Hello,

We sell toys under our own brand, online only. For next season we need a palm-sized quadcopter drone with lights, for beginners flying in the living room. It's a cheap product, and we plan on 200,000 a year.

With the propellers turning it must stay within 150 x 150 mm, and standing on a table it must be no taller than 45 mm. We want a flying mass of 48 g, because a light drone hits softly. One charge should give six minutes of hovering, in rooms of up to 35 °C. The lights must show from every side, so that a child can follow it in the dark.

Our returns are mostly for breakage and flat batteries. It has to stand a hand leaning on its roof with 50 N, and a 20 N sideways knock at any motor. Parcels get squeezed too, so tell us what the packaging must keep off it. Customers should be able to replace a broken propeller themselves.

We also want to sell spare batteries. They are charged outside the drone on our USB lead, and changed without tools. Some people will shove the battery in with 50 N. Taking it out should need no more than 20 N, yet it mustn't drop out in a tumble. The cell needs UN 38.3 papers for the post.

It must work with our 2.4 GHz handset at 40 m in the open, and the handset must be able to stop the motors. Our clip-on propeller guards need two 1.5 mm sockets, 4 mm apart, at each motor.

The maker is a toy factory with small injection presses. Its moulds open straight, without slides, and its assembly line places parts with grippers and does no soldering.

Kind regards,
Product manager

---

**1. What the brief sets**

- A hand on the middle of the roof puts 50 / 4 = 12.5 N on each of four feet.
- A knock puts 20 N sideways on one motor.
- A thumb puts 50 N along the battery.
- My sum of the pieces comes to about 55 g, above the 48 g wanted, so I size the lift for 55 g: 0.055 x 9.81 / 4 = 0.135 N a rotor.

**2. Four fixed arms and 55 mm propellers**

The rotors stand on an 80 mm square, so the turning propellers cover 80 + 55 = 135 mm. Folding arms would add four hinges and flexing leads, and the size limit doesn't ask for them.

- Using the full 150 mm for longer arms puts the rotors 95 mm apart. The roof load's bending 30 mm from the middle then grows from 12.5 x 26.6 = 330 to 12.5 x 37.2 = 465 N mm.
- Using it for 70 mm propellers makes the blades strike the body, which is 28.8 mm from each rotor's axis.
- Propellers of 45 mm need 55 / 45 = 1.22 times the ideal hovering power, which costs the six minutes.

The price of this layout is a gap of only about 1.3 mm between blade tips and body. I still have to work out whether bent arms and tolerances close it; if so, the propellers must shrink or the arms grow.

**3. Brushed motors, direct drive**

A brushless motor needs a three-phase driver; a brushed one needs a single MOSFET. I take a coreless motor of 8 x 16 mm. One of 7 x 20 mm has about the same volume but makes each pod 4 mm taller.

At 22,000 rpm the propeller takes about 1.0 mN m for some 20 g of thrust. The motor runs at 47,000 rpm free on 3.7 V, so it generates 1.73 V at 22,000 rpm. Warm, at 0.85 ohm and on a half-charged cell that sags to 3.05 V, it draws (3.05 - 1.73) / 0.85 = 1.55 A. At 0.75 mN m an ampere that is 1.16 mN m before friction. Four rotors lift 80 / 55 = 1.45 times the weight: enough for a beginner, but modest.

The motor's own sleeve bearing carries the rotor. Opposite rotors turn the same way and neighbours turn against each other, so their torques cancel.

**4. Holding and cooling the motors**

Four crush ribs, 7.85 mm across, grip 12 mm of each can. A ring on the pod's floor backs the motor while a propeller is pressed on. Three ribs in the pod cap steady the top.

Air enters at the cap and leaves by about 29 mm² of vents in the floor. I estimate 30 mW a kelvin, so 1.2 W of hovering loss warms the can by 40 K, to 75 °C in a 35 °C room. ABS bears about 80 °C, so full throttle is for short climbs only. Held longer, its 1.55² x 0.85 = 2.0 W would bring the can to about 100 °C, and a fresh cell makes it hotter still. So the firmware must work out each can's temperature from its motor's current, for a 35 °C room, and drop to hovering power at 80 °C; the model doesn't have this limit yet. It must start its count at 75 °C, because a spare battery may go into a hot drone. A fresh cell drives about 1.9 A, which is 1.9² x 0.85 = 3.1 W. The motor's 2.9 g take about 1.3 J a kelvin, so the 5 K left after hovering last 5 x 1.3 / (3.1 - 1.2) = 3.4 s. That has to be measured on a fresh cell.

**5. Arms that are open until the deck closes them**

A closed tube can't be moulded without slides, and open plates leave the leads bare. So the frame's arms are U channels with 1.0 mm walls, and a deck closes them from above. Inside, a spine runs from each arm's waist to its root, and two 2.2 mm girders cross under the light board to join opposite spines.

I put the frame's section modulus 30 mm from the middle at 12.6 mm³. The roof load then gives 330 / 12.6 = 26 MPa without the deck's help. ABS yields near 40 MPa but bears only about 20 MPa for long. A hand at the roof's tail end, 30.4 mm off the middle, puts 50 x 70.4 / 160 = 22 N on each near foot, which makes 46 MPa: the frame alone would yield. The arm has to be worked out together with its deck, and thickened if that falls short. A parcel may not rest on the drone.

**6. A battery that slides in at the tail**

A hatch in the belly would have to open through the girders. Instead the pack slides in above the deck, and the same push joins its plug. The front hoop leaves 0.15 mm a side and centres the pack before the pins meet. The pack reaches its end stop with 0.3 mm still open before the header, so a hard thumb doesn't load the connector.

A leaf in the deck catches 0.8 mm of the pack's floor. At 6.5 N/mm it presses with 5.2 N. On a 40° face with friction of 0.3, pulling over it takes 5.2 x tan 57° = 8 N, plus about 4 N for the plug. A nail pulls on small steps in the tail cap, which is a slight grip for 12 N.

The cell is 400 mAh, 30C, with its protection board. It gives 12 A, and the firmware must hold the motors to 4 x 2.8 = 11.2 A. Hovering takes about 3.4 A: 0.4 / 3.4 h = 7 minutes to empty. There is no fuse; the protection board opens on a short.

**7. Lights, control and leads**

Sixteen side-view LEDs on one board face four milky bands, at nose, tail and both flanks. The ends of the side bands will be much dimmer than their middles.

The flight board lies over the battery, under a key moulded into the roof. A 31 mm quarter-wave antenna curves down through the empty nose, away from the cell.

Motor leads run through combs in the arms and rise through forks on the deck to four plugs; the lamp leads have a fifth. All five are pressed in from above. Motors come with plugs on their leads, the cell comes wired to its socket, and the boards come with lamp leads and antenna soldered on.

**Making**

- Frame, deck, canopy, belly cover, arm covers, pod caps, battery case and floor: injection-moulded ABS. Walls are mostly 0.9 to 1.0 mm to save mass, and every shape opens straight.
- Light bands: light-scattering PC, moulded.
- Propellers: PP, moulded in two hands; it bends in a crash where a stiffer plastic would snap.
- Flight board and light board: FR4, with parts placed and reflowed.
- Barometer foam: die cut.
- Bought: motors, cell, connectors, switch, and 22 self-tapping screws of 1.4 mm in two lengths.

**Assembly**

1. Screw the light board into the frame and drop in the side bands.
2. Press in the motors and lay their leads in the combs.
3. Fit the deck, lay the leads in its forks, and screw it down at the arms' roots.
4. Fit arm covers and pod caps, one screw each.
5. Fit the flight board with two screws and press in the five plugs.
6. Stick the foam under the canopy and screw the canopy on from below.
7. Stand the end bands in the belly cover and screw it on.
8. Press on the propellers, each hand on its own motors.
9. Weld the cell into its case and slide the pack in.

Propellers pull off for replacement. Changing a motor means opening the body and lifting the deck.

**Check against the brief**

- 150 x 150 mm: met, 135 x 135 mm.
- 45 mm high: met, 38.1 mm with the key's ring.
- 48 g: missed; about 55 g by estimate. Thinner walls would cost strength and a smaller cell the six minutes, so the firmware must take 7% off the top speed, a limit still to be written, which would keep the blow in level flight to that of 48 g (55 x 0.93² = 48). A fall from the same height still hits 55 / 48 = 1.15 times as hard, so a question to the buyer: will 55 g do?
- Six minutes: to be tested; 7 minutes to a flat cell leaves little reserve.
- 35 °C room: to be tested; the pods have about 5 K in hand when hovering, and full throttle on a fresh cell uses them up in about 3.4 s, when the firmware's heat limit has to act.
- Lights from every side: bands on all four; the dim ends are to be judged on samples.
- 50 N on the roof: not shown off centre, where the deck must help; to be worked out, then tested. Sharp corners in the deck and the key's slot will see more than the average stress. The packaging must carry parcel loads past the roof, the pods and the propellers.
- 20 N knock: to be tested. The side band's notch weakens the arm 24.5 mm out, where the moment is 20 x 32 = 640 N mm; the stress there needs a sum before release.
- Propeller change by the customer: press fit, force to be tested.
- 50 N on the battery: to be tested at the end stop.
- 20 N to remove it, secure in a tumble: about 12 N by estimate; both to be tested.
- Charging on the customer's USB lead: to be tested; the lead needs a plug that fits the pack's keyed socket.
- UN 38.3: the cell's supplier must provide it.
- Handset, 40 m and motor stop: to be tested with the firmware.
- Guard sockets: met in size, 1.5 mm at 4.0 mm; they are only 1.0 mm deep, so the guards' hold is to be tested.
- No slides, no soldering on the line: met. Laying the leads with grippers: to be tested.
- Cheap, 200,000 a year, small presses: not costed; piece cost, mould cavities and press force are to be settled with the maker before release.

The model that follows is still about 7 g too heavy. I won't release it until the sums left open above are done, the heat limit has worked on a fresh cell and the buyer has answered on the mass.

design.py (build123d, millimetres) builds the pieces and their assembly, and ends with product, the parts list, where each made piece names the folder of its shop programs. Its other words: bodies: what moves as one, the first standing still; joins: how the copies of a body hold; joints: a tree, each at 0 in the pose drawn; followers: pushed along until they touch; cables: drawn only; order: each copy with the way it comes from, and how far; show: about six seconds of the product at work; limbs: a latch, tab or flap that bends as part of its piece; carries: the load of its use; yearly: how many are made in a year; spec: the ratings, loads, sizes and flows of such a product; drives: what moves each axis; balances: it walks, flies, swims or balances. Part 1 of 2:

FILE: design.py
"""Palm-sized LED quadcopter. The nose points to -x, and the four pods stand on z = 0."""
import functools
import math

from build123d import *


# Layout and levels
MOTOR_XY = 40  # the rotors stand on a square
REACH = MOTOR_XY * math.sqrt(2)  # from the middle to a rotor, along its arm
ARM_ANGLES = (45, 135, 225, 315)  # rear right, front right, front left, rear left
WALL = 1.0
SKIN, BELLY_WALL = 0.9, 0.95  # the walls of canopy and battery case, and of the belly
DRAFT = 0.6  # on hidden walls, ribs and pins
RIB = 1.2  # ribs that take a hand's push
PLAY = 0.1  # a side, between mouldings that locate each other
Z_SEAM = 16.5  # frame to deck and pod caps
Z_DECK = 18.6  # deck to canopy
Z_UNDER_DECK = Z_DECK - WALL
Z_RIM = 17.2  # canopy to the end diffusers

# Canopy. Rows: height, half width, nose, tail
BODY_R, BODY_END = 14.3, 38.4
BODY_X = BODY_END - BODY_R  # centres of the round ends
Z_ROOF = 38
CANOPY_ROWS = ((Z_RIM, BODY_R, BODY_END, BODY_END), (22.5, 14.2, 38.2, 38.25), (27, 14.0, 37.8, 38.0), (30.5, 13.7, 36.9, 37.6),
               (33, 13.1, 35.5, 36.9), (34.8, 12.2, 33.6, 35.6), (36.4, 10.7, 31.3, 33.4), (Z_ROOF, 8.9, 28.8, 30.4))
TAIL_CUT, TAIL_GAP, CAP_PROUD = 33.2, 0.7, 1.2  # the canopy ends here, and the battery's cap follows with a step
SADDLE_X = 20.7  # canopy and belly dip between the arms' roots
VENT_X, VENT_Y, VENT_PITCH, VENT_SIZE, Z_VENT = 8, 10.2, 5.3, (3.8, 1.5), 34.4
KEY_X0, KEY_SHOULDER, KEY_X1, KEY_HALF, KEY_NECK, KEY_SLOT = 5.5, 11, 12.1, 3.4, 1.8, 0.5
KEY_RING_X, KEY_RING = 8.1, (3.4, 2.6, 0.12)  # outside, inside and height
KEY_POST_X, KEY_POST_D, KEY_GAP, KEY_SWING = 7.2, 1.4, 0.3, 4.7  # the post stands clear of the switch until the key is bent
KEY_LEAF, KEY_LEAF_X1, KEY_LEAF_HALF = 0.6, 16, 5  # the roof is thinned round the key's root
NOSE_SCREW, TAIL_SCREW, ROOF_BOSS_D, CUP_DEPTH = (-25.3, 6.3), (25.8, 7.4), 2.7, 0.6  # short bosses under the roof stand in cups on the deck
CANOPY_SCREWS = [(x, way * y) for x, y in (NOSE_SCREW, TAIL_SCREW) for way in (1, -1)]

# Arms, along their own x. Rows: distance from the middle, half width, underside, corner radius
ARCH_R, ARCH_AT = 24, 40  # the arch between two arms, and its centre
ARM_ROWS = ((6, 19.3, 12.0, 1.6), (9, 14.0, 12.0, 1.6), (12, 10.65, 12.0, 1.6), (15, 8.3, 12.0, 1.6), (18, 6.6, 12.0, 1.6), (21, 5.4, 12.0, 1.6),
            (24, 4.65, 12.0, 1.6), (27, 4.25, 12.0, 1.7), (30, 4.0, 11.8, 1.8), (33, 3.85, 11.3, 1.9), (36, 3.8, 10.6, 2.0), (39, 3.9, 9.5, 2.1),
            (42, 4.15, 8.0, 2.3), (45, 4.55, 6.1, 2.6), (48, 5.1, 4.0, 3.0), (51, 5.75, 2.4, 3.4), (54, 6.3, 1.6, 3.8))
Z_FRAME = ARM_ROWS[0][2]
ARM_DRAFT, DROOP, DROOP_FROM, DECK_BEVEL, DECK_END = 2.5, 3, 28, 1.2, 51
FRAME_WINDOW_D, ROOT_SCREW_XY, ROOT_BOSS_D = 17.4, 11.9, 4
SPINE_ROWS, SPINE_RISE, SPINE_BEND = ((9.3, 1.2), (20, 1.5), (36, 0.7)), 14.4, 25.8  # distance and half width; where its top levels out and sinks again
GIRDER_T, Z_GIRDER, GIRDER_BEND, GIRDER_END = 2.2, 6.4, 13.5, 17.3  # joins opposite spines under the light board
COMBS, Z_COMB = ((25.1, 2.1), (28.4, 1.9)), 15.6  # distance and half width
COVER_EDGE = ((31.5, 1.85), (37, 1.75), (45.2, 2.2))  # three points of an arm cover's side
COVER_SCREW_U, COVER_GAP, PRY_SLOT, COVER_LEDGE = 36, 0.1, 0.9, 2.0
SPIGOT_EDGE, SPIGOT_DEPTH = ((29.5, 2.9), (37, 2.7), (46.5, 3.6)), 0.7

# Pods, about the rotor's axis, +x outward
POD_R, POD_DRAFT, POD_FILLET = 7.6, 2.5, 1.3
KEEL = ((5.8, 1.5), (5.5, 2.8))  # the bead down the outer side: distance and radius, at the foot and at the top
RIB_ANGLES, RIB_BORE, RIB_CREST, Z_RIB = (50, 125, 235, 310), 7.85, 0.2, 15.4
PUSH_HOLE_D, ANVIL_D = 2, 3.8
POD_VENTS, POD_VENT_R = ((-35, 35), (64, 111), (249, 296)), (2.8, 5.3)
CAP_SCREW_R, COLLAR_R, Z_CAP_RIM, Z_CAP_CONE, Z_COLLAR = 5.8, 4.55, 17.8, 18.9, 19.65
NECK_R, Z_NECK = 2.8, 19.95  # the ring under the hub
CAP_BORE, CAP_HAUNCH, CAP_EYE, CAP_RIBS = 8.2, 0.25, 3.8, 3
SHELF_ANGLE, SHELF_BACK, SHELF_R, Z_SHELF, Z_SHELF_TOP = 33, 5.05, 7.7, 14.8, 15.8
GUARD_D, GUARD_R, GUARD_ANGLE = 1.5, 5.85, 20  # sockets for a propeller guard, set a little outward to leave the collar its wall

# 816 coreless motor
CAN_D, CAN_L, Z_CAN, BUSH_D, BUSH_L, SHAFT_D, SHAFT_OUT = 8, 16, 2.3, 2.4, 0.6, 1.0, 5
Z_CAN_TOP = Z_CAN + CAN_L
Z_CAP_LIP = Z_CAN_TOP + 0.5  # cans up to 16.5 long go in
CAN_WALL, END_CAP_L, MAGNET_D, MAGNET_L, WINDING_D, AIR_GAP = 0.35, 2.2, 5.8, 11, 7.0, 0.15

# Propeller. Rows: radius, half chord seen from above, blade angle
PROP_R, HUB_D, HUB_H, Z_HUB, BLADE_Z, HUB_EYE = 27.5, 3.9, 3.7, 20.3, 1.5, 0.6
HUB_BORE, HUB_GRIP, HUB_DEPTH = 1.2, 0.9, Z_CAN_TOP + SHAFT_OUT - Z_HUB  # three flats bite the shaft, whose tip bottoms
BLADE_ROWS = ((1, 1.2, 32), (5, 2.1, 31), (10, 3.25, 25), (15, 3.8, 19), (20, 3.6, 15), (24, 2.8, 13))
BLADE_THICK, BLADE_EDGE, BLADE_CAMBER = 0.9, 0.4, 0.06
PROP_ANGLES = (-11, 19, -42, 41)

# Light bands and belly
Z_BAND, BAND_WALL, BAND_END_X, BAND_LIP = 13.6, 1.2, 20.85, 1.2
Z_SIDE_BAND, Z_SIDE_BAND_TOP, SIDE_BAND_ANGLE, SIDE_LUG_ANGLE = 13.5, 17.1, 36, 41
LIGHT_WINDOW_ANGLE, BUTTRESS_L, Z_BUTTRESS = 18, 2, 15.3  # windows in the nose and tail arches, and a rib behind each side band
BELLY_R, Z_BELLY, BELLY_FILLET, BELLY_DRAFT = 14.2, 4.8, 3, 2
CHIN_SLOT_R, CHIN_SLOT_ANGLE, Z_CHIN_SLOT = 12.5, 28, 8.4  # the slot under the nose
BELLY_SCREW_X, BELLY_VENTS, BELLY_VENT_PITCH, BELLY_VENT = 11.5, 5, 3, (1.2, 18)
Z_BELLY_SEAT = Z_BELLY + WALL + 0.2

# Self-tapping screws, 1.4 mm with a No. 00 cross head
SCREW_D, HEAD_D, HEAD_H, SHORT, LONG, SCREW_PITCH = 1.4, 2.2, 0.6, 4, 5, 0.45
PILOT_D, CLEAR_D, RECESS_D, BOSS_D, WELL_D, SEAT = 1.1, 1.6, 2.45, 3.1, 2.7, 0.8
Z_HEAD = Z_SEAM + SEAT  # under the heads in covers and caps

# Battery and its bay
CELL, CELL_X, SWELL = (42, 16, 7.5), 6, 0.9  # room for the tape, a tenth of swelling, and 0.7 beside each folded seam
PACK_X0, PACK_HALF, PACK_X1 = -22.1, 9.65, TAIL_CUT + TAIL_GAP
NOSE_L, NOSE_CHAMFER, FLOOR_CHAMFER = 3, 1.5, (1.2, 0.5)  # the pack's lead-in: along it, at top and sides, and below
Z_PACK = Z_DECK + PLAY
Z_PACK_SEAM = Z_PACK + 1.1
Z_PACK_ROOM = Z_PACK_SEAM + CELL[2] + SWELL
Z_PACK_TOP = Z_PACK_ROOM + SKIN
TONGUE_L, TONGUE_H, DIRECTOR = 3.2, 1.5, 0.3
PACK_GATE_Y, GATE_GROOVE = PACK_HALF - 5, (0.6, 3.2)  # the gates on the pack's nose; depth and width of their groove in the end stop
GRIP_HALF, GRIP_R, GRIP_STEPS = 4, 10, ((38.7, 33.2), (38.0, 34.6), (36.9, 35.9), (35.5, 37))  # thumb steps on the cap: tip and height; a nail hooks the front of the top one
BAY_HALF, BAY_X0, BAY_X1, Z_BAY, CURB = 9.95, PACK_X0 - PLAY - RIB, 29.8, Z_PACK_TOP + 2 * PLAY, 3
BAY_OUTER, Z_CAGE = BAY_HALF + RIB, Z_BAY + WALL
GAP_X0, GAP_X1 = 9.6, 14.4  # the bay's sides break off for the driver of the root screws
FRONT_HOOP, MID_HOOP, FRONT_PLAY, BAY_WINDOW = (-21.2, -GAP_X1), (4.4, GAP_X0), 0.15, (24, 15, 3)
LEDGE_Y, FLARE = 4.9, (1.2, 0.4)  # ledges roof the bay's mouth
CATCH_ROOT, CATCH_X, CATCH_TIP, CATCH_HALF, CATCH_H, CATCH_L, CATCH_LEAF, CATCH_TAPER = 19.2, 29.4, 35.4, 4.5, 0.9, 3.4, 1.4, 0.3
CATCH_ANGLE, CATCH_CREST = 40, 0.3  # the face that holds the pack, and the flat behind it
POWER_SOCKET, POWER_PITCH, POWER_PIN_D, POWER_PIN_L, POWER_HOLE_D, HEADER_L = (4.7, 5.8, 4), 2.0, 1.0, 3.5, 1.3, 3.8
POWER_KEY_Z, POWER_KEY_L, POWER_POINT, POWER_FUNNEL = 1.3, 2, 0.35, 0.4  # pointed pins find the funnelled holes from 0.75 off
Z_POWER = Z_PACK_ROOM - NOSE_CHAMFER + 2 * PLAY - POWER_SOCKET[2] / 2
HEADER_X = PACK_X0 - 0.4 - HEADER_L / 2  # the battery meets its end stop before it meets the header
BACKSTOP_X, BACKSTOP_HALF = HEADER_X - HEADER_L / 2 - PLAY - RIB, POWER_SOCKET[1] / 2 + 0.3 + RIB

# Boards
BOARD_T, BOARD_HOLE_D, REST_D, DOWEL_D, DOWEL_PROUD = 0.8, 1.6, 2, 2, 0.5
BOARD_L, BOARD_W, BOARD_CORNER, TAB_X, TAB_W, Z_BOARD = 46, 20, 1, -27, 8.8, 32.9
Z_PARTS = Z_BOARD + BOARD_T
BOARD_SCREWS, BOARD_DOWELS, BOARD_RESTS = ((-19.5, 7.2), (21, -7.2)), ((7, 7.2), (-19.5, -6.2)), ((7, -7.2), (21, 7.2))
Z_CUP = Z_BOARD - CUP_DEPTH
Z_WELL = Z_CUP - WALL  # under the heads of the canopy's screws
BAROMETER_AT, FOAM, FOAM_CORNER, Z_FOAM = (-9.3, 6.6), (5, 4, 3), 0.5, Z_PARTS + 0.2  # hangs from the roof, and is squeezed by a quarter over the sensor
LIGHT_SPINE, Z_LIGHT = (61, 9), 13.8
LIGHT_WING = ((5.3, 8), (9, 11.7), (6.8, 13.9), (3.6, 13.9), (2.2, 12.5))  # half of one, between two arms' spines
LIGHT_SCREWS, LIGHT_PINS = ((0, -10.3), (0, 10.3)), ((0, 2.4, 18), (-11.5, 1.6, 15.4))  # pins: x, diameter and top
LAMPS = ((28.5, 2.2, 30), (23, 3.3, 90), (2.8, 7.5, 90), (6.1, 11.7, 45))  # side-view LEDs of one quarter: x, y and the way they shine
LIGHT_LEAD_X, LIGHT_LEAD_PITCH, WIRE_HOLE_D = 19.5, 2.4, 0.6  # the holes take tinned 28 AWG strands
SWITCH, PLUNGER_D, PLUNGER_H, SWITCH_TRAVEL = (3, 2.5, 1.2), 1.5, 0.4, 0.15  # B3U tact switch
SOCKET, LEAD_PITCH, SOCKET_BACK = (4.5, 4.2, 1.55), 1.2, 2  # 1.2 mm Pico-EZmate header
PLUG, PLUG_KEY = (3.8, 3, 1.2), 0.8  # its plug, pressed in from above
SOCKET_X, SOCKET_Y, LIGHT_SOCKET_X = 15, 6.2, 20.3
SOCKET_PLACES = ((SOCKET_X, SOCKET_Y, 90), (-SOCKET_X, SOCKET_Y, 90), (-SOCKET_X, -SOCKET_Y, 270), (SOCKET_X, -SOCKET_Y, 270), (LIGHT_SOCKET_X, SOCKET_Y, 90))  # four motors, lights
LEAD_D, ANTENNA_AT = 0.6, (-21.8, -8.8)  # 28 AWG
FORK_X, FORK_SLOT, FORK_RIB, FORK_DEPTH, Z_FORK = 21.7, 1.1, 1.1, 1, 23  # forks outside the bay pinch each pair of leads
LIGHT_FORK_X = FORK_X + FORK_SLOT + FORK_RIB

UP = (Align.CENTER, Align.CENTER, Align.MIN)
DOWN = (Align.CENTER, Align.CENTER, Align.MAX)


def tan(degrees):
    return math.tan(math.radians(degrees))


def polar(r, degrees):
    return r * math.cos(math.radians(degrees)), r * math.sin(math.radians(degrees))


def level(z):
    return Plane.XY.offset(z)


def corners(x, y):
    return [(x, y), (-x, y), (-x, -y), (x, -y)]


def block(x0, x1, half, z0, z1):
    """A box that is centred on y = 0."""
    return Solid.make_box(x1 - x0, 2 * half, z1 - z0, Plane((x0, -half, z0)))


def post(x, y, d, z0, z1, draft=DRAFT):
    """A round post or core pin, d across at its free end z1 and thicker toward its root z0."""
    axis = Plane((x, y, z0), z_dir=(0, 0, math.copysign(1, z1 - z0)))
    if not draft:
        return Solid.make_cylinder(d / 2, abs(z1 - z0), axis)
    return Solid.make_cone(d / 2 + abs(z1 - z0) * tan(draft), d / 2, abs(z1 - z0), axis)


def upright(x0, x1, y0, y1, z0, z1):
    """A wall that stands on z0, with draft."""
    return Solid.extrude_taper(Face.make_rect(abs(x1 - x0), abs(y1 - y0), Plane(((x0 + x1) / 2, (y0 + y1) / 2, z0))), (0, 0, z1 - z0), DRAFT)


def dowel(x, y, d, z0, z1):
    """A locating pin, d across at its root, with a lead-in."""
    pin = post(x, y, d - 2 * (z1 - z0) * tan(DRAFT), z0, z1)
    return pin.chamfer(0.3, None, [pin.edges().sort_by(Axis.Z)[-1]])


def pilot(x, y, mouth, end):
    """The cored hole for a self-tapping screw, with its lead-in."""
    axis, depth = Plane((x, y, mouth), z_dir=(0, 0, math.copysign(1, end - mouth))), abs(end - mouth)
    return post(x, y, PILOT_D - depth * tan(DRAFT), mouth, end).fuse(Solid.make_cone(PILOT_D / 2 + 0.25, PILOT_D / 2 - 0.05, 0.4, axis))


def sector(r0, r1, a, b, z):
    """A flat piece of a ring about the z axis."""
    mid = (a + b) / 2
    at = lambda r, angle: (*polar(r, angle), z)
    return Face(Wire([Edge.make_line(at(r0, a), at(r1, a)), Edge.make_three_point_arc(at(r1, a), at(r1, mid), at(r1, b)),
                      Edge.make_line(at(r1, b), at(r0, b)), Edge.make_three_point_arc(at(r0, b), at(r0, mid), at(r0, a))]))


def stretch(rows, k, i):
    """How much wider than its wall a sloping side is, measured square to the loft."""
    a, b = rows[max(k - 1, 0)], rows[min(k + 1, len(rows) - 1)]
    return math.hypot(1, (b[i] - a[i]) / (b[0] - a[0]))


def eased(rows, count):
    """Rows at even steps along smooth curves through the given ones."""
    steps = [math.dist(a, b) for a, b in zip(rows, rows[1:])]
    rates = [[(v - u) / step for u, v in zip(a, b)] for a, b, step in zip(rows, rows[1:], steps)]
    slopes = [rates[0], *([2 * p * q / (p + q) for p, q in zip(a, b)] for a, b in zip(rates, rates[1:])), rates[-1]]
    out = []
    for i in range(count):
        s, k = i * sum(steps) / (count - 1), 0
        while k < len(steps) - 1 and s > steps[k]:
            s, k = s - steps[k], k + 1
        t, h = s / steps[k], steps[k]
        out.append([(1 + 2 * t) * (1 - t) ** 2 * a + t * (1 - t) ** 2 * h * p + t * t * (3 - 2 * t) * b + t * t * (t - 1) * h * q
                    for a, b, p, q in zip(rows[k], rows[k + 1], slopes[k], slopes[k + 1])])
    return out


def four_ways(quarter):
    """One arm's quarter, repeated round the middle."""
    first, *rest = [quarter.rotate(Axis.Z, angle) for angle in ARM_ANGLES]
    return first.fuse(*rest)


def quadrant(shape):
    """What lies nearer to this arm than to its neighbours."""
    wedge = Face(Wire.make_polygon([(0, 0, -5), (80, -80, -5), (80, 80, -5)]))
    return (shape & Solid.extrude(wedge, (0, 0, 50))).solid()


# Skins


@functools.cache
def capsule(wall=0.0):
    """The canopy's skin, or with a wall the room inside it."""
    rows = eased(CANOPY_ROWS, 16)
    rows = [(z, *(size - wall * stretch(rows, k, i + 1) for i, size in enumerate(sizes))) for k, (z, *sizes) in enumerate(rows)]
    if wall:
        rows.insert(0, [2 * a - b for a, b in zip(*rows[:2])])
    wires = []
    for z, half, nose, tail in rows:
        ends = []
        for way, tip in ((-1, nose), (1, tail)):
            points = [(way * (tip - half + x), way * y, z) for x, y in (polar(half, angle) for angle in range(-90, 91, 30))]
            ends.append(Edge.make_spline(points, [(step * half * math.pi / 6, 0, 0) for step in (way, -way)], parameters=list(range(len(points))), scale=False))
        wires.append(Wire([ends[0], Edge.make_line(ends[0] @ 1, ends[1] @ 0), ends[1], Edge.make_line(ends[1] @ 1, ends[0] @ 0)]))
    skin = Solid.make_loft(wires)
    return skin.split(level(Z_ROOF - wall), Keep.BOTTOM) if wall else skin


@functools.cache
def arm_hull(wall=0.0):
    """The lower part of one arm, a U with round corners; with a wall, the room inside it."""
    wires = []
    for k, (u, half, bottom, r) in enumerate(ARM_ROWS):
        wide, deep = stretch(ARM_ROWS, k, 1), stretch(ARM_ROWS, k, 2)
        top, low, r = Z_SEAM + bool(wall), bottom + wall * deep, r - 0.8 * wall
        side = lambda z: half - (wall + (Z_SEAM - z) * tan(ARM_DRAFT)) * wide
        bend = [(side(low + r), low + r), (side(low + 0.45 * r), low + 0.45 * r), (side(low) - 0.45 * r * wide, low), (side(low) - r * wide, low)]
        right, left = ([(u, way * v, z) for v, z in ((side(top), top), *bend)] for way in (1, -1))
        wires.append(Wire([Edge.make_line(*right[:2]), Edge.make_bezier(*right[1:]), Edge.make_line(right[-1], left[-1]),
                           Edge.make_bezier(*left[:0:-1]), Edge.make_line(left[1], left[0]), Edge.make_line(left[0], right[0])]))
    return quadrant(Solid.make_loft(wires))


def arm_top(below=0.0):
    """The plane in which an arm's top sinks toward its pod."""
    return Plane((DROOP_FROM, 0, Z_DECK - below), z_dir=(tan(DROOP), 0, 1))


@functools.cache
def arm_crown(wall=0.0):
    """The upper part of one arm, flat between soft bevels; with a wall, the room under its root."""
    wires = []
    for k, (u, half, _, _) in enumerate(ARM_ROWS):
        wide = stretch(ARM_ROWS, k, 1)
        low, high = Z_SEAM - bool(wall), Z_DECK + 0.25 - max(u - DROOP_FROM, 0) * tan(DROOP)
        insets = (wall - 0.1, wall + 0.1, wall + 0.7) if wall else (0, 0.08, DECK_BEVEL)
        bevel = list(zip(insets, (low, low + 0.6 * (high - low), high)))
        right, left = ([(u, way * (half - inset * wide), z) for inset, z in bevel] for way in (1, -1))
        wires.append(Wire([Edge.make_bezier(*right), Edge.make_line(right[-1], left[-1]), Edge.make_bezier(*left[::-1]), Edge.make_line(left[0], right[0])]))
    crown = quadrant(Solid.make_loft(wires)).split(level(Z_DECK - wall), Keep.BOTTOM)
    if wall:
        return crown.split(Plane.YZ.offset(DROOP_FROM + 1 - wall), Keep.BOTTOM)
    return crown.split(arm_top(), Keep.BOTTOM).split(Plane.YZ.offset(DECK_END), Keep.BOTTOM)


@functools.cache
def pod_cup(wall=0.0):
    """A pod's skin at the end of its arm, or the room inside it."""
    top = Z_SEAM + bool(wall)
    radius = lambda z: POD_R - wall - (Z_SEAM - z) * tan(POD_DRAFT)
    cup = Solid.make_cone(radius(wall), radius(top), top - wall, level(wall))
    return cup.fillet(POD_FILLET - wall, [cup.edges().sort_by(Axis.Z)[0]]).translate((REACH, 0, 0))


@functools.cache
def belly_tub(wall=0.0):
    """The belly's skin, or the room inside it."""
    top = Z_BAND + bool(wall)
    r = BELLY_R - wall + (top - Z_BAND) * tan(BELLY_DRAFT)
    with BuildPart() as tub:
        with BuildSketch(level(top)):
            SlotCenterToCenter(2 * BODY_X, 2 * r)
        extrude(amount=Z_BELLY + wall - top, taper=BELLY_DRAFT)
        fillet(tub.edges().group_by(Axis.Z)[0], BELLY_FILLET - wall)
    return tub.part


def waisted(edge, z0, z1, grow=0.0):
    """A prism along an arm whose two sides are arcs through three points."""
    right, left = ([(u + grow * (k - 1), way * (v + grow), z0) for k, (u, v) in enumerate(edge)] for way in (1, -1))
    outline = Wire([Edge.make_three_point_arc(*right), Edge.make_line(right[2], left[2]), Edge.make_three_point_arc(*left[::-1]), Edge.make_line(left[0], right[0])])
    return Solid.extrude(Face(outline), (0, 0, z1 - z0))


# Frame


def shelf_notch():
    """The dip in a pod's rim that takes the cap's shelf, about the rotor's axis."""
    return Solid.extrude(sector(COLLAR_R, POD_R + 2, -SHELF_ANGLE - 10, SHELF_ANGLE + 10, Z_SHELF), (0, 0, 3))


def arch_windows():
    """The notches for the side diffusers, and those through which light and leads leave at nose and tail."""
    windows = []
    for way, angle in ((0, LIGHT_WINDOW_ANGLE), (90, SIDE_BAND_ANGLE), (180, LIGHT_WINDOW_ANGLE), (270, SIDE_BAND_ANGLE)):
        notch = Solid.extrude_taper(sector(ARCH_R - 1, ARCH_R + 1.7, 180 - angle, 180 + angle, Z_SIDE_BAND), (0, 0, 4), -DRAFT)
        windows.append(notch.translate((ARCH_AT, 0, 0)).rotate(Axis.Z, way))
    return windows


def crush_rib():
    """One of the ribs that grip a motor, with its lead-in and the step on which the can stands."""
    bore, outer = RIB_BORE / 2, POD_R - WALL / 2 - (Z_SEAM - Z_RIB) * tan(POD_DRAFT)
    with BuildPart() as rib:
        with BuildSketch(Plane.XZ):  # the crest has no draft, so that it grips with its whole length
            Polygon((bore, 0.6), (outer - 0.9, 0.6), (outer - 0.6, 2), (outer, Z_RIB), (bore + 0.6, Z_RIB), (bore, Z_RIB - 1), align=None)
        extrude(amount=1, both=True)
        with BuildSketch(level(Z_RIB)):
            half, cheek = WALL / 2, (WALL - RIB_CREST) / 2
            Polygon((bore, -RIB_CREST / 2), (bore + cheek, -half), (POD_R, -half), (POD_R, half), (bore + cheek, half), (bore, RIB_CREST / 2), align=None)
        extrude(amount=-Z_RIB, taper=-DRAFT, mode=Mode.INTERSECT)
        add(block(ANVIL_D / 2 - 0.3, bore + 0.6, WALL / 2, 0.6, Z_CAN))
    return rib.part


def arm_spine():
    """Carries the arm's bending from its waist to the girder: high at the root, low under the deck's spigot."""
    start, top, low = SPINE_ROWS[0][0], Z_UNDER_DECK - PLAY, Z_SEAM - SPIGOT_DEPTH - PLAY
    with BuildPart() as spine:
        with BuildSketch(level(Z_FRAME - 1)):
            Polygon(*[(u, -half) for u, half in SPINE_ROWS], *SPINE_ROWS[::-1], align=None)
        extrude(amount=top - Z_FRAME + 1, taper=DRAFT)
        with BuildSketch(Plane.XZ):
            Polygon((start - 1, 0), (REACH, 0), (REACH, low), (SPIGOT_EDGE[0][0] - 2 * PLAY, low), (SPINE_BEND, top), (SPINE_RISE, top), (start, Z_LIGHT), (start - 1, Z_LIGHT), align=None)
        extrude(amount=BODY_R, both=True, mode=Mode.INTERSECT)
        add([upright(u - WALL / 2, u + WALL / 2, -half, half, Z_FRAME + WALL / 3, Z_COMB) for u, half in COMBS])  # back the side band's lug, and pinch the leads against the wall
    return spine.part & arm_hull(WALL / 2).fuse(block(0, COVER_SCREW_U, ROOT_BOSS_D, Z_SEAM, Z_DECK))


def girder():
    """A deep rib in the belly's room, from one arm's root to the opposite one."""
    widest = Z_FRAME + WALL / 3
    half = lambda z: GIRDER_T / 2 - abs(z - widest) * tan(DRAFT)
    with BuildPart() as rib:
        with BuildSketch(Plane.XZ):
            side = [(GIRDER_BEND, Z_GIRDER), (GIRDER_END, Z_FRAME - 1.5), (GIRDER_END + PLAY, widest), (GIRDER_BEND, Z_LIGHT)]
            Polygon(*side, *[(-u, z) for u, z in side[::-1]], align=None)
        extrude(amount=GIRDER_T, both=True)
        with BuildSketch(Plane.YZ):
            side = [(half(z), z) for z in (Z_GIRDER, widest, Z_LIGHT)]
            Polygon(*side, *[(-v, z) for v, z in side[::-1]], align=None)
        extrude(amount=REACH, both=True, mode=Mode.INTERSECT)
    return rib.part


@functools.cache
def frame_quarter():
    """One hollow arm with its pod, motor seat and screw bosses."""
    screws, root = (COVER_SCREW_U, REACH - CAP_SCREW_R), ROOT_SCREW_XY * math.sqrt(2)
    rib, spine = crush_rib(), arm_spine()
    with BuildPart() as quarter:
        add(arm_hull())
        add(pod_cup())
        for z, (out, r) in zip((0, Z_SHELF), KEEL):
            with BuildSketch(level(z)), Locations((REACH + out, 0)):
                Circle(r)
        loft()
        add([arm_hull(WALL), pod_cup(WALL)], mode=Mode.SUBTRACT)
        with Locations((REACH, 0)):
            add(shelf_notch(), mode=Mode.SUBTRACT)
            add([rib.rotate(Axis.Z, angle) for angle in RIB_ANGLES])
            add(post(0, 0, ANVIL_D, WALL / 2, Z_CAN))  # backs the motor's end cap, and keeps its leads off the push-out hole
            Cylinder(PUSH_HOLE_D / 2, 3 * Z_CAN, mode=Mode.SUBTRACT)
            # the propeller's wash enters by the cap's eye, the guard sockets and the arm, cools the can and leaves here
            add([Solid.extrude(sector(*POD_VENT_R, *angles, -1), (0, 0, 1 + Z_CAN)) for angles in POD_VENTS], mode=Mode.SUBTRACT)
        add([post(u, 0, BOSS_D - 0.1, WALL / 3, Z_SEAM) & arm_hull(WALL / 2).fuse(pod_cup(WALL / 2)) for u in screws])
        add(post(root, 0, ROOT_BOSS_D, Z_FRAME + WALL / 2, Z_UNDER_DECK))  # the deck is screwed down on it
        add(spine)
        add([*(pilot(u, 0, Z_SEAM, Z_HEAD - SHORT - 0.7) for u in screws), pilot(root, 0, Z_UNDER_DECK, Z_DECK - LONG - 0.6)], mode=Mode.SUBTRACT)
    return quarter.part.solid()


def make_frame():
    inside, seat = Z_FRAME + WALL / 2, Z_BELLY_SEAT + 1
    belly_screws = [(-BELLY_SCREW_X, 0), (BELLY_SCREW_X, 0)]
    quarter, rib, back = frame_quarter(), girder(), ARCH_AT - ARCH_R - BAND_WALL - PLAY
    with BuildPart() as frame:
        add(four_ways(quarter))
        add([post(0, 0, FRAME_WINDOW_D, 0, Z_SEAM, 0), *arch_windows()], mode=Mode.SUBTRACT)
        add([rib.rotate(Axis.Z, angle) for angle in ARM_ANGLES[:2]])
        add([*(post(x, y, BOSS_D - 0.1, Z_LIGHT, Z_LIGHT - SHORT - 1) for x, y in LIGHT_SCREWS),  # bosses, rests and pins for the light board
             *(post(x, y, BOSS_D, inside, Z_LIGHT) for x, y in belly_screws),
             *(dowel(x, 0, d, Z_LIGHT, top) for x, d, top in LIGHT_PINS)])
        add([post(x, y, BOSS_D, inside, seat) for x, y in belly_screws])  # pillars for the belly cover
        add([*(pilot(x, y, Z_LIGHT, Z_LIGHT - SHORT) for x, y in LIGHT_SCREWS),
             *(pilot(x, y, seat, Z_FRAME - 0.2) for x, y in belly_screws)], mode=Mode.SUBTRACT)
        add([upright(-RIB / 2, RIB / 2, way * back, way * (back - BUTTRESS_L), inside, Z_BUTTRESS) for way in (1, -1)])  # behind the side diffusers
    return frame.part


# Deck


@functools.cache
def deck_quarter():
    """The top of one arm, with the pocket for its cover and a spigot that enters the frame."""
    (u0, _), _, (u1, _) = COVER_EDGE
    opening = waisted(COVER_EDGE, Z_SEAM - 2, Z_DECK + 1, COVER_GAP)
    with BuildPart() as quarter:
        add(arm_crown())
        add(arm_crown(WALL), mode=Mode.SUBTRACT)
        add(post(REACH, 0, 2 * (POD_R + PLAY), 0, Z_DECK, 0), mode=Mode.SUBTRACT)
        add(waisted(SPIGOT_EDGE, Z_SEAM - SPIGOT_DEPTH, Z_SEAM))
        add(opening.split(arm_top(WALL), Keep.TOP), mode=Mode.SUBTRACT)
        add(opening & block(u0 + COVER_LEDGE, u1 - COVER_LEDGE, 5, 0, Z_ROOF), mode=Mode.SUBTRACT)
        add(block(u0 - PRY_SLOT, u0 + 0.1, COVER_EDGE[0][1] - 0.1, 0, Z_ROOF), mode=Mode.SUBTRACT)
    return quarter.part.solid()


def band_notches():
    """The dips in the deck's edge over the side diffusers."""
    notch = Solid.extrude(sector(ARCH_R - 1, ARCH_R + 1.7, -SIDE_BAND_ANGLE, SIDE_BAND_ANGLE, Z_SIDE_BAND_TOP), (0, 0, -2))
    return [notch.translate((-ARCH_AT, 0, 0)).rotate(Axis.Z, way) for way in (90, 270)]


def fork_ribs():
    """The plan of the ribs outside the bay's walls between which the leads rise."""
    slots = [(x, math.copysign(1, y)) for x, y in corners(FORK_X, 1)] + [(LIGHT_FORK_X, 1)]
    ribs = {(round(x + side * (FORK_SLOT + FORK_RIB) / 2, 2), way) for x, way in slots for side in (1, -1)}
    return [(x - FORK_RIB / 2, x + FORK_RIB / 2, way * (BAY_OUTER - WALL / 2), way * (BAY_OUTER + FORK_DEPTH)) for x, way in sorted(ribs)]


def bay_floor(z0, z1):
    """The battery bay's floor, with the feet of its walls, of the forks and of the header's backstop."""
    with BuildPart() as floor:
        with BuildSketch(level(z0)):
            plans = [(BAY_X0, BAY_X1, -BAY_OUTER, BAY_OUTER), (BACKSTOP_X, BAY_X0, -BACKSTOP_HALF, BACKSTOP_HALF),
                     (NOSE_SCREW[0], BAY_X0, -NOSE_SCREW[1], NOSE_SCREW[1]), *fork_ribs()]
            for x0, x1, y0, y1 in plans:
                with Locations(((x0 + x1) / 2, (y0 + y1) / 2)):
                    Rectangle(x1 - x0, abs(y1 - y0))
            with Locations((BAY_X1, 0)):
                Rectangle(2 * (BAY_X1 - CATCH_ROOT), 2 * BAY_HALF, mode=Mode.SUBTRACT)
        extrude(amount=z1 - z0)
    return floor.part


def wall_feet():
    """Pads on which the bay's tall walls stand, square on the frame's arches."""
    pad = Solid.make_box(FORK_X - FORK_SLOT / 2 - FORK_RIB - GAP_X1, BAY_OUTER + FORK_DEPTH - BAY_HALF, Z_DECK - Z_SEAM, Plane((GAP_X1, BAY_HALF, Z_SEAM)))
    return [pad, pad.mirror(Plane.XZ), pad.mirror(Plane.YZ), pad.rotate(Axis.Z, 180)]


def hoop(x0, x1, inner=BAY_HALF, roof=Z_BAY):
    """A hoop over the battery, on which the flight board stands, and the tunnel through it."""
    return upright(x0, x1, -BAY_OUTER, BAY_OUTER, Z_DECK, Z_CAGE), upright(x0, x1, -inner, inner, Z_DECK, roof).fuse(block(x0, x1, inner, Z_SEAM - 1, Z_DECK))


def mouth_flare():
    """The lead-in at the ends of the bay's walls and ledges."""
    long, deep = FLARE
    wires = []
    for x, grow in ((BAY_X1 - 1.25 * long, -deep / 4), (BAY_X1 + long / 4, 1.25 * deep)):
        half = lambda z: BAY_HALF + grow - (z - Z_DECK) * tan(DRAFT)
        wires.append(Wire.make_polygon([(x, way * half(z), z) for way, z in ((1, Z_SEAM), (1, Z_BAY + grow), (-1, Z_BAY + grow), (-1, Z_SEAM))]))
    return Solid.make_loft(wires)


def catch_leaf():
    """A leaf of about 6.5 N a millimetre. Its catch slopes toward the nose, so that a fingernail draws the pack over it; behind, a ramp runs down to the level of the sill."""
    under, crest = Z_DECK - CATCH_LEAF, CATCH_X + CATCH_H / tan(CATCH_ANGLE)
    outline = [(CATCH_ROOT, under - CATCH_TAPER), (CATCH_X, under), (CATCH_TIP, under), (CATCH_TIP, under + 0.35), (crest + CATCH_CREST, Z_DECK + CATCH_H), (crest, Z_DECK + CATCH_H), (CATCH_X, Z_DECK), (CATCH_ROOT, Z_DECK)]
    return Solid.extrude(Face(Wire.make_polygon([(x, -CATCH_HALF, z) for x, z in outline])), (0, 2 * CATCH_HALF, 0))


def make_deck():
    quarter, floor = deck_quarter(), bay_floor(Z_UNDER_DECK, Z_DECK)
    cheek, well = BACKSTOP_HALF - RIB, WELL_D + 2 * WALL - 0.1
    with BuildPart() as deck:
        add(four_ways(quarter))
        add(band_notches(), mode=Mode.SUBTRACT)
        add([floor, *wall_feet()])
        add(block(GAP_X1, CATCH_ROOT, BAY_OUTER, Z_SEAM, Z_DECK))  # the catch's root is a stiff bar that lies on the frame's arch
        with BuildSketch(level(Z_SEAM - 1)):
            RectangleRounded(*BAY_WINDOW)
            with Locations(corners(ROOT_SCREW_XY, ROOT_SCREW_XY)):
                Circle(CLEAR_D / 2)
        extrude(amount=Z_DECK - Z_SEAM + 1, mode=Mode.SUBTRACT)
        walls = [(-GAP_X0, MID_HOOP[0] + WALL, BAY_HALF, BAY_OUTER, Z_DECK + CURB),  # a curb
                 (GAP_X1, CATCH_ROOT + WALL, BAY_HALF, BAY_OUTER, Z_BAY),  # with the ledges' walls, it keeps the rear leads out of the bay
                 (BAY_X0, FRONT_HOOP[0] + WALL, BAY_HALF, BAY_OUTER, Z_POWER + 1),  # from the front hoop to the battery's end stop
                 (BAY_X0, BAY_X0 + RIB, cheek, BAY_OUTER, Z_POWER + 1),
                 (BACKSTOP_X, BAY_X0 + RIB, cheek, BACKSTOP_HALF, Z_POWER + 1),  # and on round the power header, as its backstop
                 (NOSE_SCREW[0], BAY_X0 + RIB / 2, cheek + RIB / 2, NOSE_SCREW[1], Z_POWER + 1)]
        add([upright(x0, x1, way * y0, way * y1, Z_DECK, top) for x0, x1, y0, y1, top in walls for way in (1, -1)])
        add(upright(BACKSTOP_X, BACKSTOP_X + RIB, -BACKSTOP_HALF, BACKSTOP_HALF, Z_DECK, Z_POWER + 1))
        with BuildSketch(level(Z_DECK)), Locations((BAY_X0 + RIB, PACK_GATE_Y)):  # clears the stubs of the pack's gates, so that it goes home and latches
            Rectangle(2 * GATE_GROOVE[0], GATE_GROOVE[1])
        extrude(amount=Z_POWER + 1 - Z_DECK, taper=-DRAFT, mode=Mode.SUBTRACT)
        with BuildSketch(Plane.XZ), Locations((BACKSTOP_X + RIB, Z_POWER + 1)):  # lead-in for the header
            Polygon((0, -1), (0.5, -1), (0.5, 0.2), (-0.6, 0.2), align=None)
        extrude(amount=POWER_SOCKET[1] / 2 + 0.2, both=True, mode=Mode.SUBTRACT)
        for outside, tunnel in (hoop(*FRONT_HOOP, PACK_HALF + FRONT_PLAY, Z_PACK_TOP + PLAY), hoop(*MID_HOOP), hoop(CATCH_ROOT, BAY_X1)):
            add(outside)  # the front hoop is snug: it centres the battery before the pins touch
            add(tunnel, mode=Mode.SUBTRACT)
        add([block(CATCH_ROOT, BAY_X1, LEDGE_Y, Z_DECK, Z_ROOF), mouth_flare()], mode=Mode.SUBTRACT)
        add(block(BAY_X0 + RIB, HEADER_X + HEADER_L / 2 + POWER_PIN_L + 0.4, cheek, Z_POWER, Z_BOARD), mode=Mode.SUBTRACT)  # the header's pins come down through here
        add(catch_leaf())
        add([upright(*plan, Z_DECK, Z_FORK) for plan in fork_ribs()])
        for x, y in CANOPY_SCREWS:  # wells for the canopy's screws, with a cup on top
            foot = Z_UNDER_DECK if x < 0 else Z_BAY + WALL / 2
            add(post(x, y, well, foot, Z_BOARD))
            add([post(x, y, WELL_D, foot - WALL, Z_WELL), post(x, y, CLEAR_D, Z_BAY, Z_BOARD, 0), post(x, y, ROOF_BOSS_D + 2 * PLAY, Z_BOARD, Z_CUP, 20)], mode=Mode.SUBTRACT)
        add([post(x, y, BOSS_D, Z_CAGE, Z_BOARD) for x, y in BOARD_SCREWS + BOARD_DOWELS] + [post(x, y, REST_D, Z_CAGE, Z_BOARD) for x, y in BOARD_RESTS])
        add([dowel(x, y, DOWEL_D, Z_BOARD, Z_PARTS + DOWEL_PROUD) for x, y in BOARD_DOWELS])
        add([pilot(x, y, Z_BOARD, Z_PACK_TOP) for x, y in BOARD_SCREWS], mode=Mode.SUBTRACT)
    return deck.part


def make_arm_cover():
    with BuildPart() as cover:
        add(waisted(COVER_EDGE, Z_SEAM - 1, Z_DECK + 1))
        split(bisect_by=arm_top(), keep=Keep.BOTTOM)
        split(bisect_by=arm_top(WALL), keep=Keep.TOP)
        add(waisted(COVER_EDGE, Z_SEAM, Z_SEAM + WALL) & block(COVER_SCREW_U - 2.1, COVER_SCREW_U + 2.1, 5, 0, Z_DECK))  # bears on the frame's boss
        with Locations((COVER_SCREW_U, 0, Z_DECK)):
            CounterBoreHole(CLEAR_D / 2, RECESS_D / 2, Z_DECK - Z_HEAD)
    return cover.part


def make_pod_cap():
    bore, (bead, bead_r) = CAP_BORE / 2, KEEL[1]
    with BuildPart() as cap:
        with BuildSketch(Plane.XZ) as section:
            Polygon((0, Z_SEAM), (POD_R, Z_SEAM), (POD_R - 0.2, Z_CAP_RIM), (COLLAR_R + 0.15, Z_CAP_CONE), (COLLAR_R - 0.35, Z_COLLAR),
                    (NECK_R, Z_COLLAR), (NECK_R - 0.1, Z_NECK), (0, Z_NECK), align=None)
            fillet([v for v in section.vertices() if v.X > bore and v.Y > Z_SEAM], 0.6)
        revolve(axis=Axis.Z)
        extrude(sector(1, POD_R - 0.1, -SHELF_ANGLE - 9, SHELF_ANGLE + 9, Z_SHELF), Z_SEAM - Z_SHELF, dir=(0, 0, 1))
        extrude(sector(SHELF_BACK, POD_R + 1, -SHELF_ANGLE, SHELF_ANGLE, Z_SHELF_TOP), Z_COLLAR - Z_SHELF_TOP, dir=(0, 0, 1), mode=Mode.SUBTRACT)
        extrude(sector(POD_R - 1, SHELF_R, -SHELF_ANGLE, SHELF_ANGLE, Z_SHELF), Z_SHELF_TOP - Z_SHELF, dir=(0, 0, 1))
        add(post(bead, 0, 2 * bead_r, Z_SHELF, Z_SHELF_TOP, 0))  # the shelf ends in a round nose, over the pod's bead
        with BuildSketch(Plane.XZ):  # the collar's bore, and the lip over the can
            Polygon((0, Z_SHELF), (bore + (Z_CAP_LIP - Z_SHELF) * tan(DRAFT), Z_SHELF), (bore, Z_CAP_LIP - CAP_HAUNCH), (bore - CAP_HAUNCH, Z_CAP_LIP),
                    (CAP_EYE / 2, Z_CAP_LIP), (CAP_EYE / 2, Z_HUB), (0, Z_HUB), align=None)
        revolve(axis=Axis.Z, mode=Mode.SUBTRACT)
        crest = CAN_D / 2 - 0.03  # ribs steady the can's top, and let air pass between them
        ramp = Face(Wire.make_polygon([(r, -WALL / 4, z) for r, z in ((bore + 0.2, Z_SEAM + 0.1), (crest, Z_SEAM + 0.7), (crest, Z_CAP_LIP), (bore + 0.2, Z_CAP_LIP))]))
        with PolarLocations(0, CAP_RIBS, 60):
            add(Solid.extrude(ramp, (0, WALL / 2, 0)))
        for angle in (90, 270):  # lips inside the pod's rim
            extrude(sector(POD_R - 2 * WALL - 0.1, POD_R - WALL - 0.1, angle - 35, angle + 35, Z_SEAM), 0.8, dir=(0, 0, -1))
        add([post(*polar(GUARD_R, angle), GUARD_D, Z_SHELF, Z_SHELF_TOP, 0) for angle in (-GUARD_ANGLE, GUARD_ANGLE)], mode=Mode.SUBTRACT)
        with Locations((-CAP_SCREW_R, 0, Z_NECK)):
            CounterBoreHole(CLEAR_D / 2, RECESS_D / 2, Z_NECK - Z_HEAD)
    return cap.part


# Canopy and belly


def tail_mouth():
    """The way through the canopy's tail for the battery."""
    return Solid.extrude_taper(Face.make_rect(16, 2 * BAY_HALF + 0.1, Plane((TAIL_CUT, 0, Z_RIM - 1))), (0, 0, Z_BAY + FLARE[1] + 1 - Z_RIM), DRAFT)


def saddle(z, way, r, lean):
    """The dip in a rim in which the arms' roots lie: it ends at z, and is open toward way."""
    with BuildPart() as dip:
        with BuildSketch(Plane.XZ) as section:
            Polygon(*[(side * (SADDLE_X - lean), z) for side in (-way, way)], *[(side * SADDLE_X, z + way * 3) for side in (way, -way)], align=None)
            fillet(section.vertices().group_by(Axis.Y)[0 if way > 0 else -1], r)
        extrude(amount=BODY_R + 1, both=True)
    return dip.part


def canopy_saddle():
    return saddle(Z_DECK, -1, 0.9, 0.3)


def belly_saddle():
    return saddle(Z_FRAME, 1, 1.8, 0.1)


def chin_slot():
    """The slot in the belly's lower edge, under the nose."""
    plan = sector(CHIN_SLOT_R, BELLY_R + 1, 180 - CHIN_SLOT_ANGLE, 180 + CHIN_SLOT_ANGLE, Z_CHIN_SLOT)
    return Solid.extrude_taper(plan, (0, 0, Z_BELLY - 1 - Z_CHIN_SLOT), -1).translate((-BODY_X, 0, 0))


def vents():
    places = [(VENT_X + k * VENT_PITCH, way * VENT_Y, Z_VENT) for k in (-1, 0, 1) for way in (1, -1)]
    return [Solid.extrude_taper(Face.make_rect(*VENT_SIZE, Plane(place)), (0, 0, 5), -1) for place in places]


def make_canopy():
    ceiling = Z_ROOF - SKIN
    with BuildPart() as canopy:
        add(capsule())
        add([capsule(SKIN), canopy_saddle()], mode=Mode.SUBTRACT)
        for x, y in CANOPY_SCREWS:  # short bosses, cored up to the roof and clear of the flanks
            add(post(x, y, ROOF_BOSS_D, Z_ROOF, Z_CUP) & capsule(WALL / 2))
            add(pilot(x, y, Z_CUP, ceiling - PLAY), mode=Mode.SUBTRACT)
        split(bisect_by=Plane((TAIL_CUT, 0, Z_DECK), z_dir=(1, 0, tan(DRAFT))), keep=Keep.BOTTOM)
        add([tail_mouth(), *vents()], mode=Mode.SUBTRACT)
        side = [(KEY_X1, KEY_NECK), (KEY_SHOULDER, KEY_NECK), (KEY_SHOULDER, KEY_HALF), (KEY_X0, KEY_HALF)]
        slot = Wire.make_polygon([(x, y, ceiling - 1) for x, y in side + [(x, -y) for x, y in side[::-1]]], close=False)
        extrude(Face(slot.offset_2d(KEY_SLOT / 2)), 3, dir=(0, 0, 1), mode=Mode.SUBTRACT)
        add(block(KEY_POST_X + 1, KEY_LEAF_X1, KEY_LEAF_HALF, ceiling - 1, Z_ROOF - KEY_LEAF), mode=Mode.SUBTRACT)  # the key bends here
        add(post(KEY_POST_X, 0, KEY_POST_D, ceiling, Z_PARTS + SWITCH[2] + PLUNGER_H + KEY_GAP))
        with BuildSketch(level(Z_ROOF)), Locations((KEY_RING_X, 0)):  # a ring by which the finger finds the key
            Circle(KEY_RING[0] / 2)
            Circle(KEY_RING[1] / 2, mode=Mode.SUBTRACT)
        extrude(amount=KEY_RING[2])
        with BuildSketch(level(Z_FOAM + FOAM[2])), Locations(BAROMETER_AT):  # a flat seat for the barometer's foam
            Rectangle(FOAM[0], FOAM[1])
        extrude(amount=ceiling + 0.1 - Z_FOAM - FOAM[2])
    return canopy.part


def make_belly_cover():
    with BuildPart() as belly:
        add(belly_tub())
        add([belly_tub(BELLY_WALL), belly_saddle(), chin_slot()], mode=Mode.SUBTRACT)
        for x in (-BELLY_SCREW_X, BELLY_SCREW_X):
            add(post(x, 0, WELL_D + 2 * WALL, Z_BELLY + WALL / 2, Z_BELLY_SEAT + 1))
            add([post(x, 0, WELL_D, Z_BELLY - 1, Z_BELLY_SEAT), post(x, 0, CLEAR_D, Z_BELLY, Z_FRAME, 0)], mode=Mode.SUBTRACT)
        with BuildSketch(level(Z_BELLY)), GridLocations(BELLY_VENT_PITCH, 0, BELLY_VENTS, 1):
            SlotOverall(BELLY_VENT[1], BELLY_VENT[0], rotation=90)
        extrude(amount=WALL, mode=Mode.SUBTRACT)
    return belly.part


def make_end_diffuser():
    """A half ring about its own z axis, with a lip that stands inside the belly's rim."""
    lip, inner = BELLY_R - WALL - 0.1, BODY_R - BAND_WALL
    section = [(lip - 1, Z_BAND - BAND_LIP), (lip, Z_BAND - BAND_LIP), (lip, Z_BAND), (BELLY_R, Z_BAND), (BODY_R, Z_RIM), (inner, Z_RIM), (inner - 0.1, Z_BAND + 1), (lip - 1, Z_BAND + 1)]
    with BuildPart() as band:
        with BuildSketch(Plane.YZ) as profile:
            Polygon(*section, align=None)
        revolve(axis=-Axis.Z, revolution_arc=180)
        for face in (profile.sketch.face(), profile.sketch.face().rotate(Axis.Z, 180)):
            extrude(face, BODY_X - BAND_END_X, dir=(-1, 0, 0))
    return band.part


def make_side_diffuser():
    """An arc about its own z axis, with a lug at each end that stands behind the frame's wall."""
    back, high = ARCH_R + BAND_WALL, Z_SEAM - Z_SIDE_BAND - 0.7
    with BuildPart() as band:
        loft([sector(ARCH_R + lean, back, 0.25 - SIDE_BAND_ANGLE, SIDE_BAND_ANGLE - 0.25, z) for z, lean in ((Z_SIDE_BAND, 0.08), (Z_SIDE_BAND_TOP - PLAY, 0))])
        for a0, a1 in ((SIDE_BAND_ANGLE - 5, SIDE_LUG_ANGLE), (-SIDE_LUG_ANGLE, 5 - SIDE_BAND_ANGLE)):
            extrude(sector(back + 0.1, back + 1.1, a0, a1, Z_SEAM), high, dir=(0, 0, -1))
            extrude(sector(back - 0.5, back + 0.5, max(a0, 0.4 - SIDE_BAND_ANGLE), min(a1, SIDE_BAND_ANGLE - 0.4), Z_SEAM), high, dir=(0, 0, -1))
    return band.part


# Rotors


def blade_sections():
    """Radius, half width, slope and camber of the wing from which a blade's outline is cut."""
    rows = [*BLADE_ROWS, (PROP_R + 0.5, 2.2, 10)]
    return [(r, half + 0.3, tan(angle), BLADE_CAMBER * half * 2) for r, half, angle in rows]

def make_propeller_b():
    """Turns anticlockwise, seen from above."""
    wires = []
    for r, half, slope, camber in blade_sections():
        upper, lower = ([(r, k * half, BLADE_Z + k * half * slope + way * (BLADE_EDGE if k else BLADE_THICK) * math.hypot(1, slope) / 2 + camber * (0.5 - k * k)) for k in (-1, 0, 1)] for way in (1, -1))
        wires.append(Wire([Edge.make_spline(upper, parameters=[0, 1, 2]), Edge.make_line(upper[2], lower[2]),
                           Edge.make_spline(lower[::-1], parameters=[0, 1, 2]), Edge.make_line(lower[0], upper[0])]))
    with BuildPart() as blade:
        with BuildSketch(level(-2)):
            with BuildLine():
                edge = [(r, half) for r, half, _ in BLADE_ROWS] + [(PROP_R - 1, 1.6)]
                outline = Spline(*[(r, -half) for r, half in edge], (PROP_R, 0), *edge[::-1])
                Line(outline @ 1, outline @ 0)
            make_face()
        extrude(amount=HUB_H + 4)
        add(Solid.make_loft(wires), mode=Mode.INTERSECT)
    with BuildPart() as propeller:
        Cylinder(HUB_D / 2, HUB_H, align=UP, rotation=(0, 0, 90))
        fillet(propeller.edges().sort_by(Axis.Z)[-1], 0.45)
        with PolarLocations(0, 2):
            add(blade.part)
        with BuildSketch():
            Circle(HUB_BORE / 2)
            RegularPolygon(HUB_GRIP / 2, 3, major_radius=False, mode=Mode.INTERSECT)
        extrude(amount=HUB_DEPTH, mode=Mode.SUBTRACT)
        Cylinder(HUB_EYE / 2, HUB_H, align=UP, mode=Mode.SUBTRACT)
        Cone(HUB_BORE / 2 + 0.15, HUB_GRIP / 2 - 0.05, 0.35, align=UP, mode=Mode.SUBTRACT)
    return propeller.part


def make_propeller_a():
    """Turns clockwise, seen from above."""
    with BuildPart() as propeller:
        add(mirror(make_propeller_b(), Plane.XZ, mode=Mode.PRIVATE))
    return propeller.part


def make_motor_can():
    """The can with its end cap, and the magnet that hangs from its front wall on the bearing sleeve."""
    front = CAN_L - 2 * CAN_WALL
    with BuildPart() as can:
        Cylinder(CAN_D / 2, CAN_L, align=UP)
        chamfer(can.edges().filter_by(GeomType.CIRCLE), 0.2)
        add(post(0, 0, CAN_D - 2 * CAN_WALL, END_CAP_L, front, 0), mode=Mode.SUBTRACT)
        add([post(0, 0, MAGNET_D, front - MAGNET_L, front, 0), post(0, 0, BUSH_D, CAN_L, CAN_L + BUSH_L, 0)])
        add(post(0, 0, SHAFT_D + 0.04, END_CAP_L - 1, CAN_L + BUSH_L, 0), mode=Mode.SUBTRACT)
    return can.part


def make_motor_rotor():
    """The shaft with its commutator disc and the ironless cup winding."""
    disc, front = END_CAP_L + 0.6, CAN_L - 2 * CAN_WALL
    with BuildPart() as rotor:
        add(post(0, 0, WINDING_D, disc, front - 0.6, 0))
        add(post(0, 0, MAGNET_D + 2 * AIR_GAP, front - MAGNET_L - AIR_GAP, front, 0), mode=Mode.SUBTRACT)
        add(post(0, 0, SHAFT_D, END_CAP_L - 0.95, CAN_L + SHAFT_OUT, 0))
        chamfer(rotor.edges().sort_by(Axis.Z)[-1], 0.1)
    return rotor.part


# Battery


def pack_plan(wall, x1, z):
    """The outline of the pack's box, with its chamfered nose; with a wall, that of the room inside."""
    half, slope = PACK_HALF - wall, NOSE_CHAMFER / NOSE_L
    shoulder = PACK_X0 + NOSE_L + wall * (math.hypot(1, slope) - 1) / slope
    side = [(PACK_X0 + wall, half - (shoulder - PACK_X0 - wall) * slope), (shoulder, half), (x1, half)]
    return Face(Wire.make_polygon([(x, -y, z) for x, y in side] + [(x, y, z) for x, y in side[::-1]]))


def pack_box(wall, x1, z0):
    """The box round the cell, or the room in it."""
    brow = Plane((PACK_X0 + NOSE_L, 0, Z_PACK_TOP), z_dir=(-NOSE_CHAMFER, 0, NOSE_L)).offset(-wall)
    return Solid.extrude_taper(pack_plan(wall, x1, z0), (0, 0, Z_PACK_TOP - wall - z0), DRAFT).split(brow, Keep.BOTTOM)


def pack_room(wall=SKIN):
    """The room in the battery case and in its cap."""
    z0 = Z_PACK_SEAM - 1
    cap = Solid.extrude_taper(Face.make_rect(20, 2 * (PACK_HALF - wall), Plane((PACK_X1 + wall + 10, 0, z0))), (0, 0, 20), DRAFT)
    return pack_box(wall, BODY_END + 2, z0).fuse(cap) & capsule(wall).translate((CAP_PROUD, 0, 0))


def socket_notch():
    """The notch in the case's front wall for the power socket."""
    half = POWER_SOCKET[1] / 2 + 2 * PLAY
    return upright(PACK_X0 - 2, PACK_X0 + 2, -half, half, Z_PACK_SEAM - 1, Z_POWER + POWER_SOCKET[2] / 2 + PLAY)


def make_battery_case():
    with BuildPart() as case:
        add(capsule().translate((CAP_PROUD, 0, 0)))
        for tip, top in GRIP_STEPS:
            add(post(tip - GRIP_R, 0, 2 * GRIP_R, Z_BAY, top, 0) & block(TAIL_CUT, BODY_END + CAP_PROUD, GRIP_HALF, Z_BAY, Z_ROOF))
        split(bisect_by=Plane((PACK_X1, 0, Z_DECK), z_dir=(1, 0, -tan(DRAFT))), keep=Keep.TOP)
        split(bisect_by=level(Z_PACK_SEAM), keep=Keep.TOP)
        add(pack_box(0, PACK_X1 + 0.4, Z_PACK_SEAM))
        add([pack_room(), socket_notch()], mode=Mode.SUBTRACT)
        with BuildSketch(level(Z_PACK_ROOM)), Locations((PACK_X0 + POWER_SOCKET[0] + PLAY + RIB / 2, 0)):  # backs the socket and shields the cell
            Rectangle(RIB, POWER_SOCKET[1] + 4)
        extrude(amount=Z_POWER - POWER_SOCKET[2] / 2 - 0.3 - Z_PACK_ROOM, taper=DRAFT)
    return case.part


def make_battery_floor():
    cell_end, z_socket = CELL_X + CELL[0] / 2 + 0.2, Z_POWER - POWER_SOCKET[2] / 2 - PLAY
    shoulder = PACK_X0 + NOSE_L + 0.3
    with BuildPart() as floor:
        with BuildSketch(level(Z_PACK)):
            with Locations((BODY_X + CAP_PROUD, 0)):
                Circle(BODY_R - PLAY)
            with Locations((PACK_X1 + 10, 0)):
                Rectangle(20, 40, mode=Mode.INTERSECT)
            add(pack_plan(0, PACK_X1, 0))
            with Locations((CATCH_X + CATCH_L / 2 + 0.1, 0)):  # window for the catch
                Rectangle(CATCH_L + 0.3, 2 * CATCH_HALF + 0.6, mode=Mode.SUBTRACT)
        extrude(amount=Z_PACK_SEAM - Z_PACK)
        with BuildSketch(Plane.XZ), Locations((PACK_X0, Z_PACK)):  # rides up the catch's ramp
            Polygon((0, 0), (FLOOR_CHAMFER[0], 0), (0, FLOOR_CHAMFER[1]), align=None)
        extrude(amount=PACK_HALF, both=True, mode=Mode.SUBTRACT)
        with Locations((BODY_X, 0)):  # a chin shuts the gap over the tail diffuser
            add(Solid.extrude(sector(BODY_R - RIB, BODY_R, -40, 40, Z_PACK), (0, 0, Z_RIM + 0.1 - Z_PACK)))
        for x, size in ((RIB / 2, (RIB, POWER_SOCKET[1] + 0.15)), (2 * RIB, (3 * RIB, RIB))):  # shuts the notch and carries the socket
            with BuildSketch(level(Z_PACK_SEAM)), Locations((PACK_X0 + x, 0)):
                Rectangle(*size)
            extrude(amount=z_socket - Z_PACK_SEAM, taper=DRAFT)
        with BuildSketch(level(Z_PACK_SEAM)), Locations((cell_end + RIB / 2, 0)):  # stops the cell and locates the case
            Rectangle(RIB, 2 * (PACK_HALF - SKIN - 0.1))
        extrude(amount=2.5)
        with BuildSketch(level(Z_PACK_SEAM)), Locations((shoulder + TONGUE_L / 2, 0)):  # tongues locate the case's front corners for welding
            with GridLocations(0, 2 * (PACK_HALF - SKIN - 0.1) - RIB, 1, 2):
                Rectangle(TONGUE_L, RIB)
        extrude(amount=TONGUE_H, taper=DRAFT)
        with BuildSketch(Plane.YZ.offset(shoulder)), Locations((0, Z_PACK_SEAM)), GridLocations(2 * PACK_HALF - SKIN, 0, 2, 1):  # energy directors, as moulded; they melt in the weld
            Polygon((-DIRECTOR, 0), (DIRECTOR, 0), (0, DIRECTOR), align=None)
        extrude(amount=PACK_X1 - shoulder)
    return floor.part


def make_cell():
    with BuildPart() as cell:
        Box(*CELL, align=UP)
        fillet(cell.edges().filter_by(Axis.X), 1.5)
    return cell.part


def make_power_socket():
    """Its mouth is at x = 0, and its two poles lie along +x."""
    length, width, height = POWER_SOCKET
    with BuildPart() as socket:
        add(block(0, length, width / 2, -height / 2, height / 2))
        add(block(WALL + 0.15, WALL + 1.15, width / 2 + 1, -height / 2, height / 2))
        with BuildSketch(Plane.YZ):
            with GridLocations(POWER_PITCH, 0, 2, 1):
                Circle(POWER_PIN_D / 2 + 0.02)
            with Locations((POWER_PITCH, POWER_KEY_Z)):  # keyway
                Rectangle(1.1, 1)
        extrude(amount=POWER_PIN_L + 0.3, mode=Mode.SUBTRACT)
        with Locations(Plane.YZ), GridLocations(POWER_PITCH, 0, 2, 1):
            Cone(POWER_PIN_D / 2 + POWER_FUNNEL, POWER_PIN_D / 2, 2 * POWER_FUNNEL, align=UP, mode=Mode.SUBTRACT)
    return socket.part
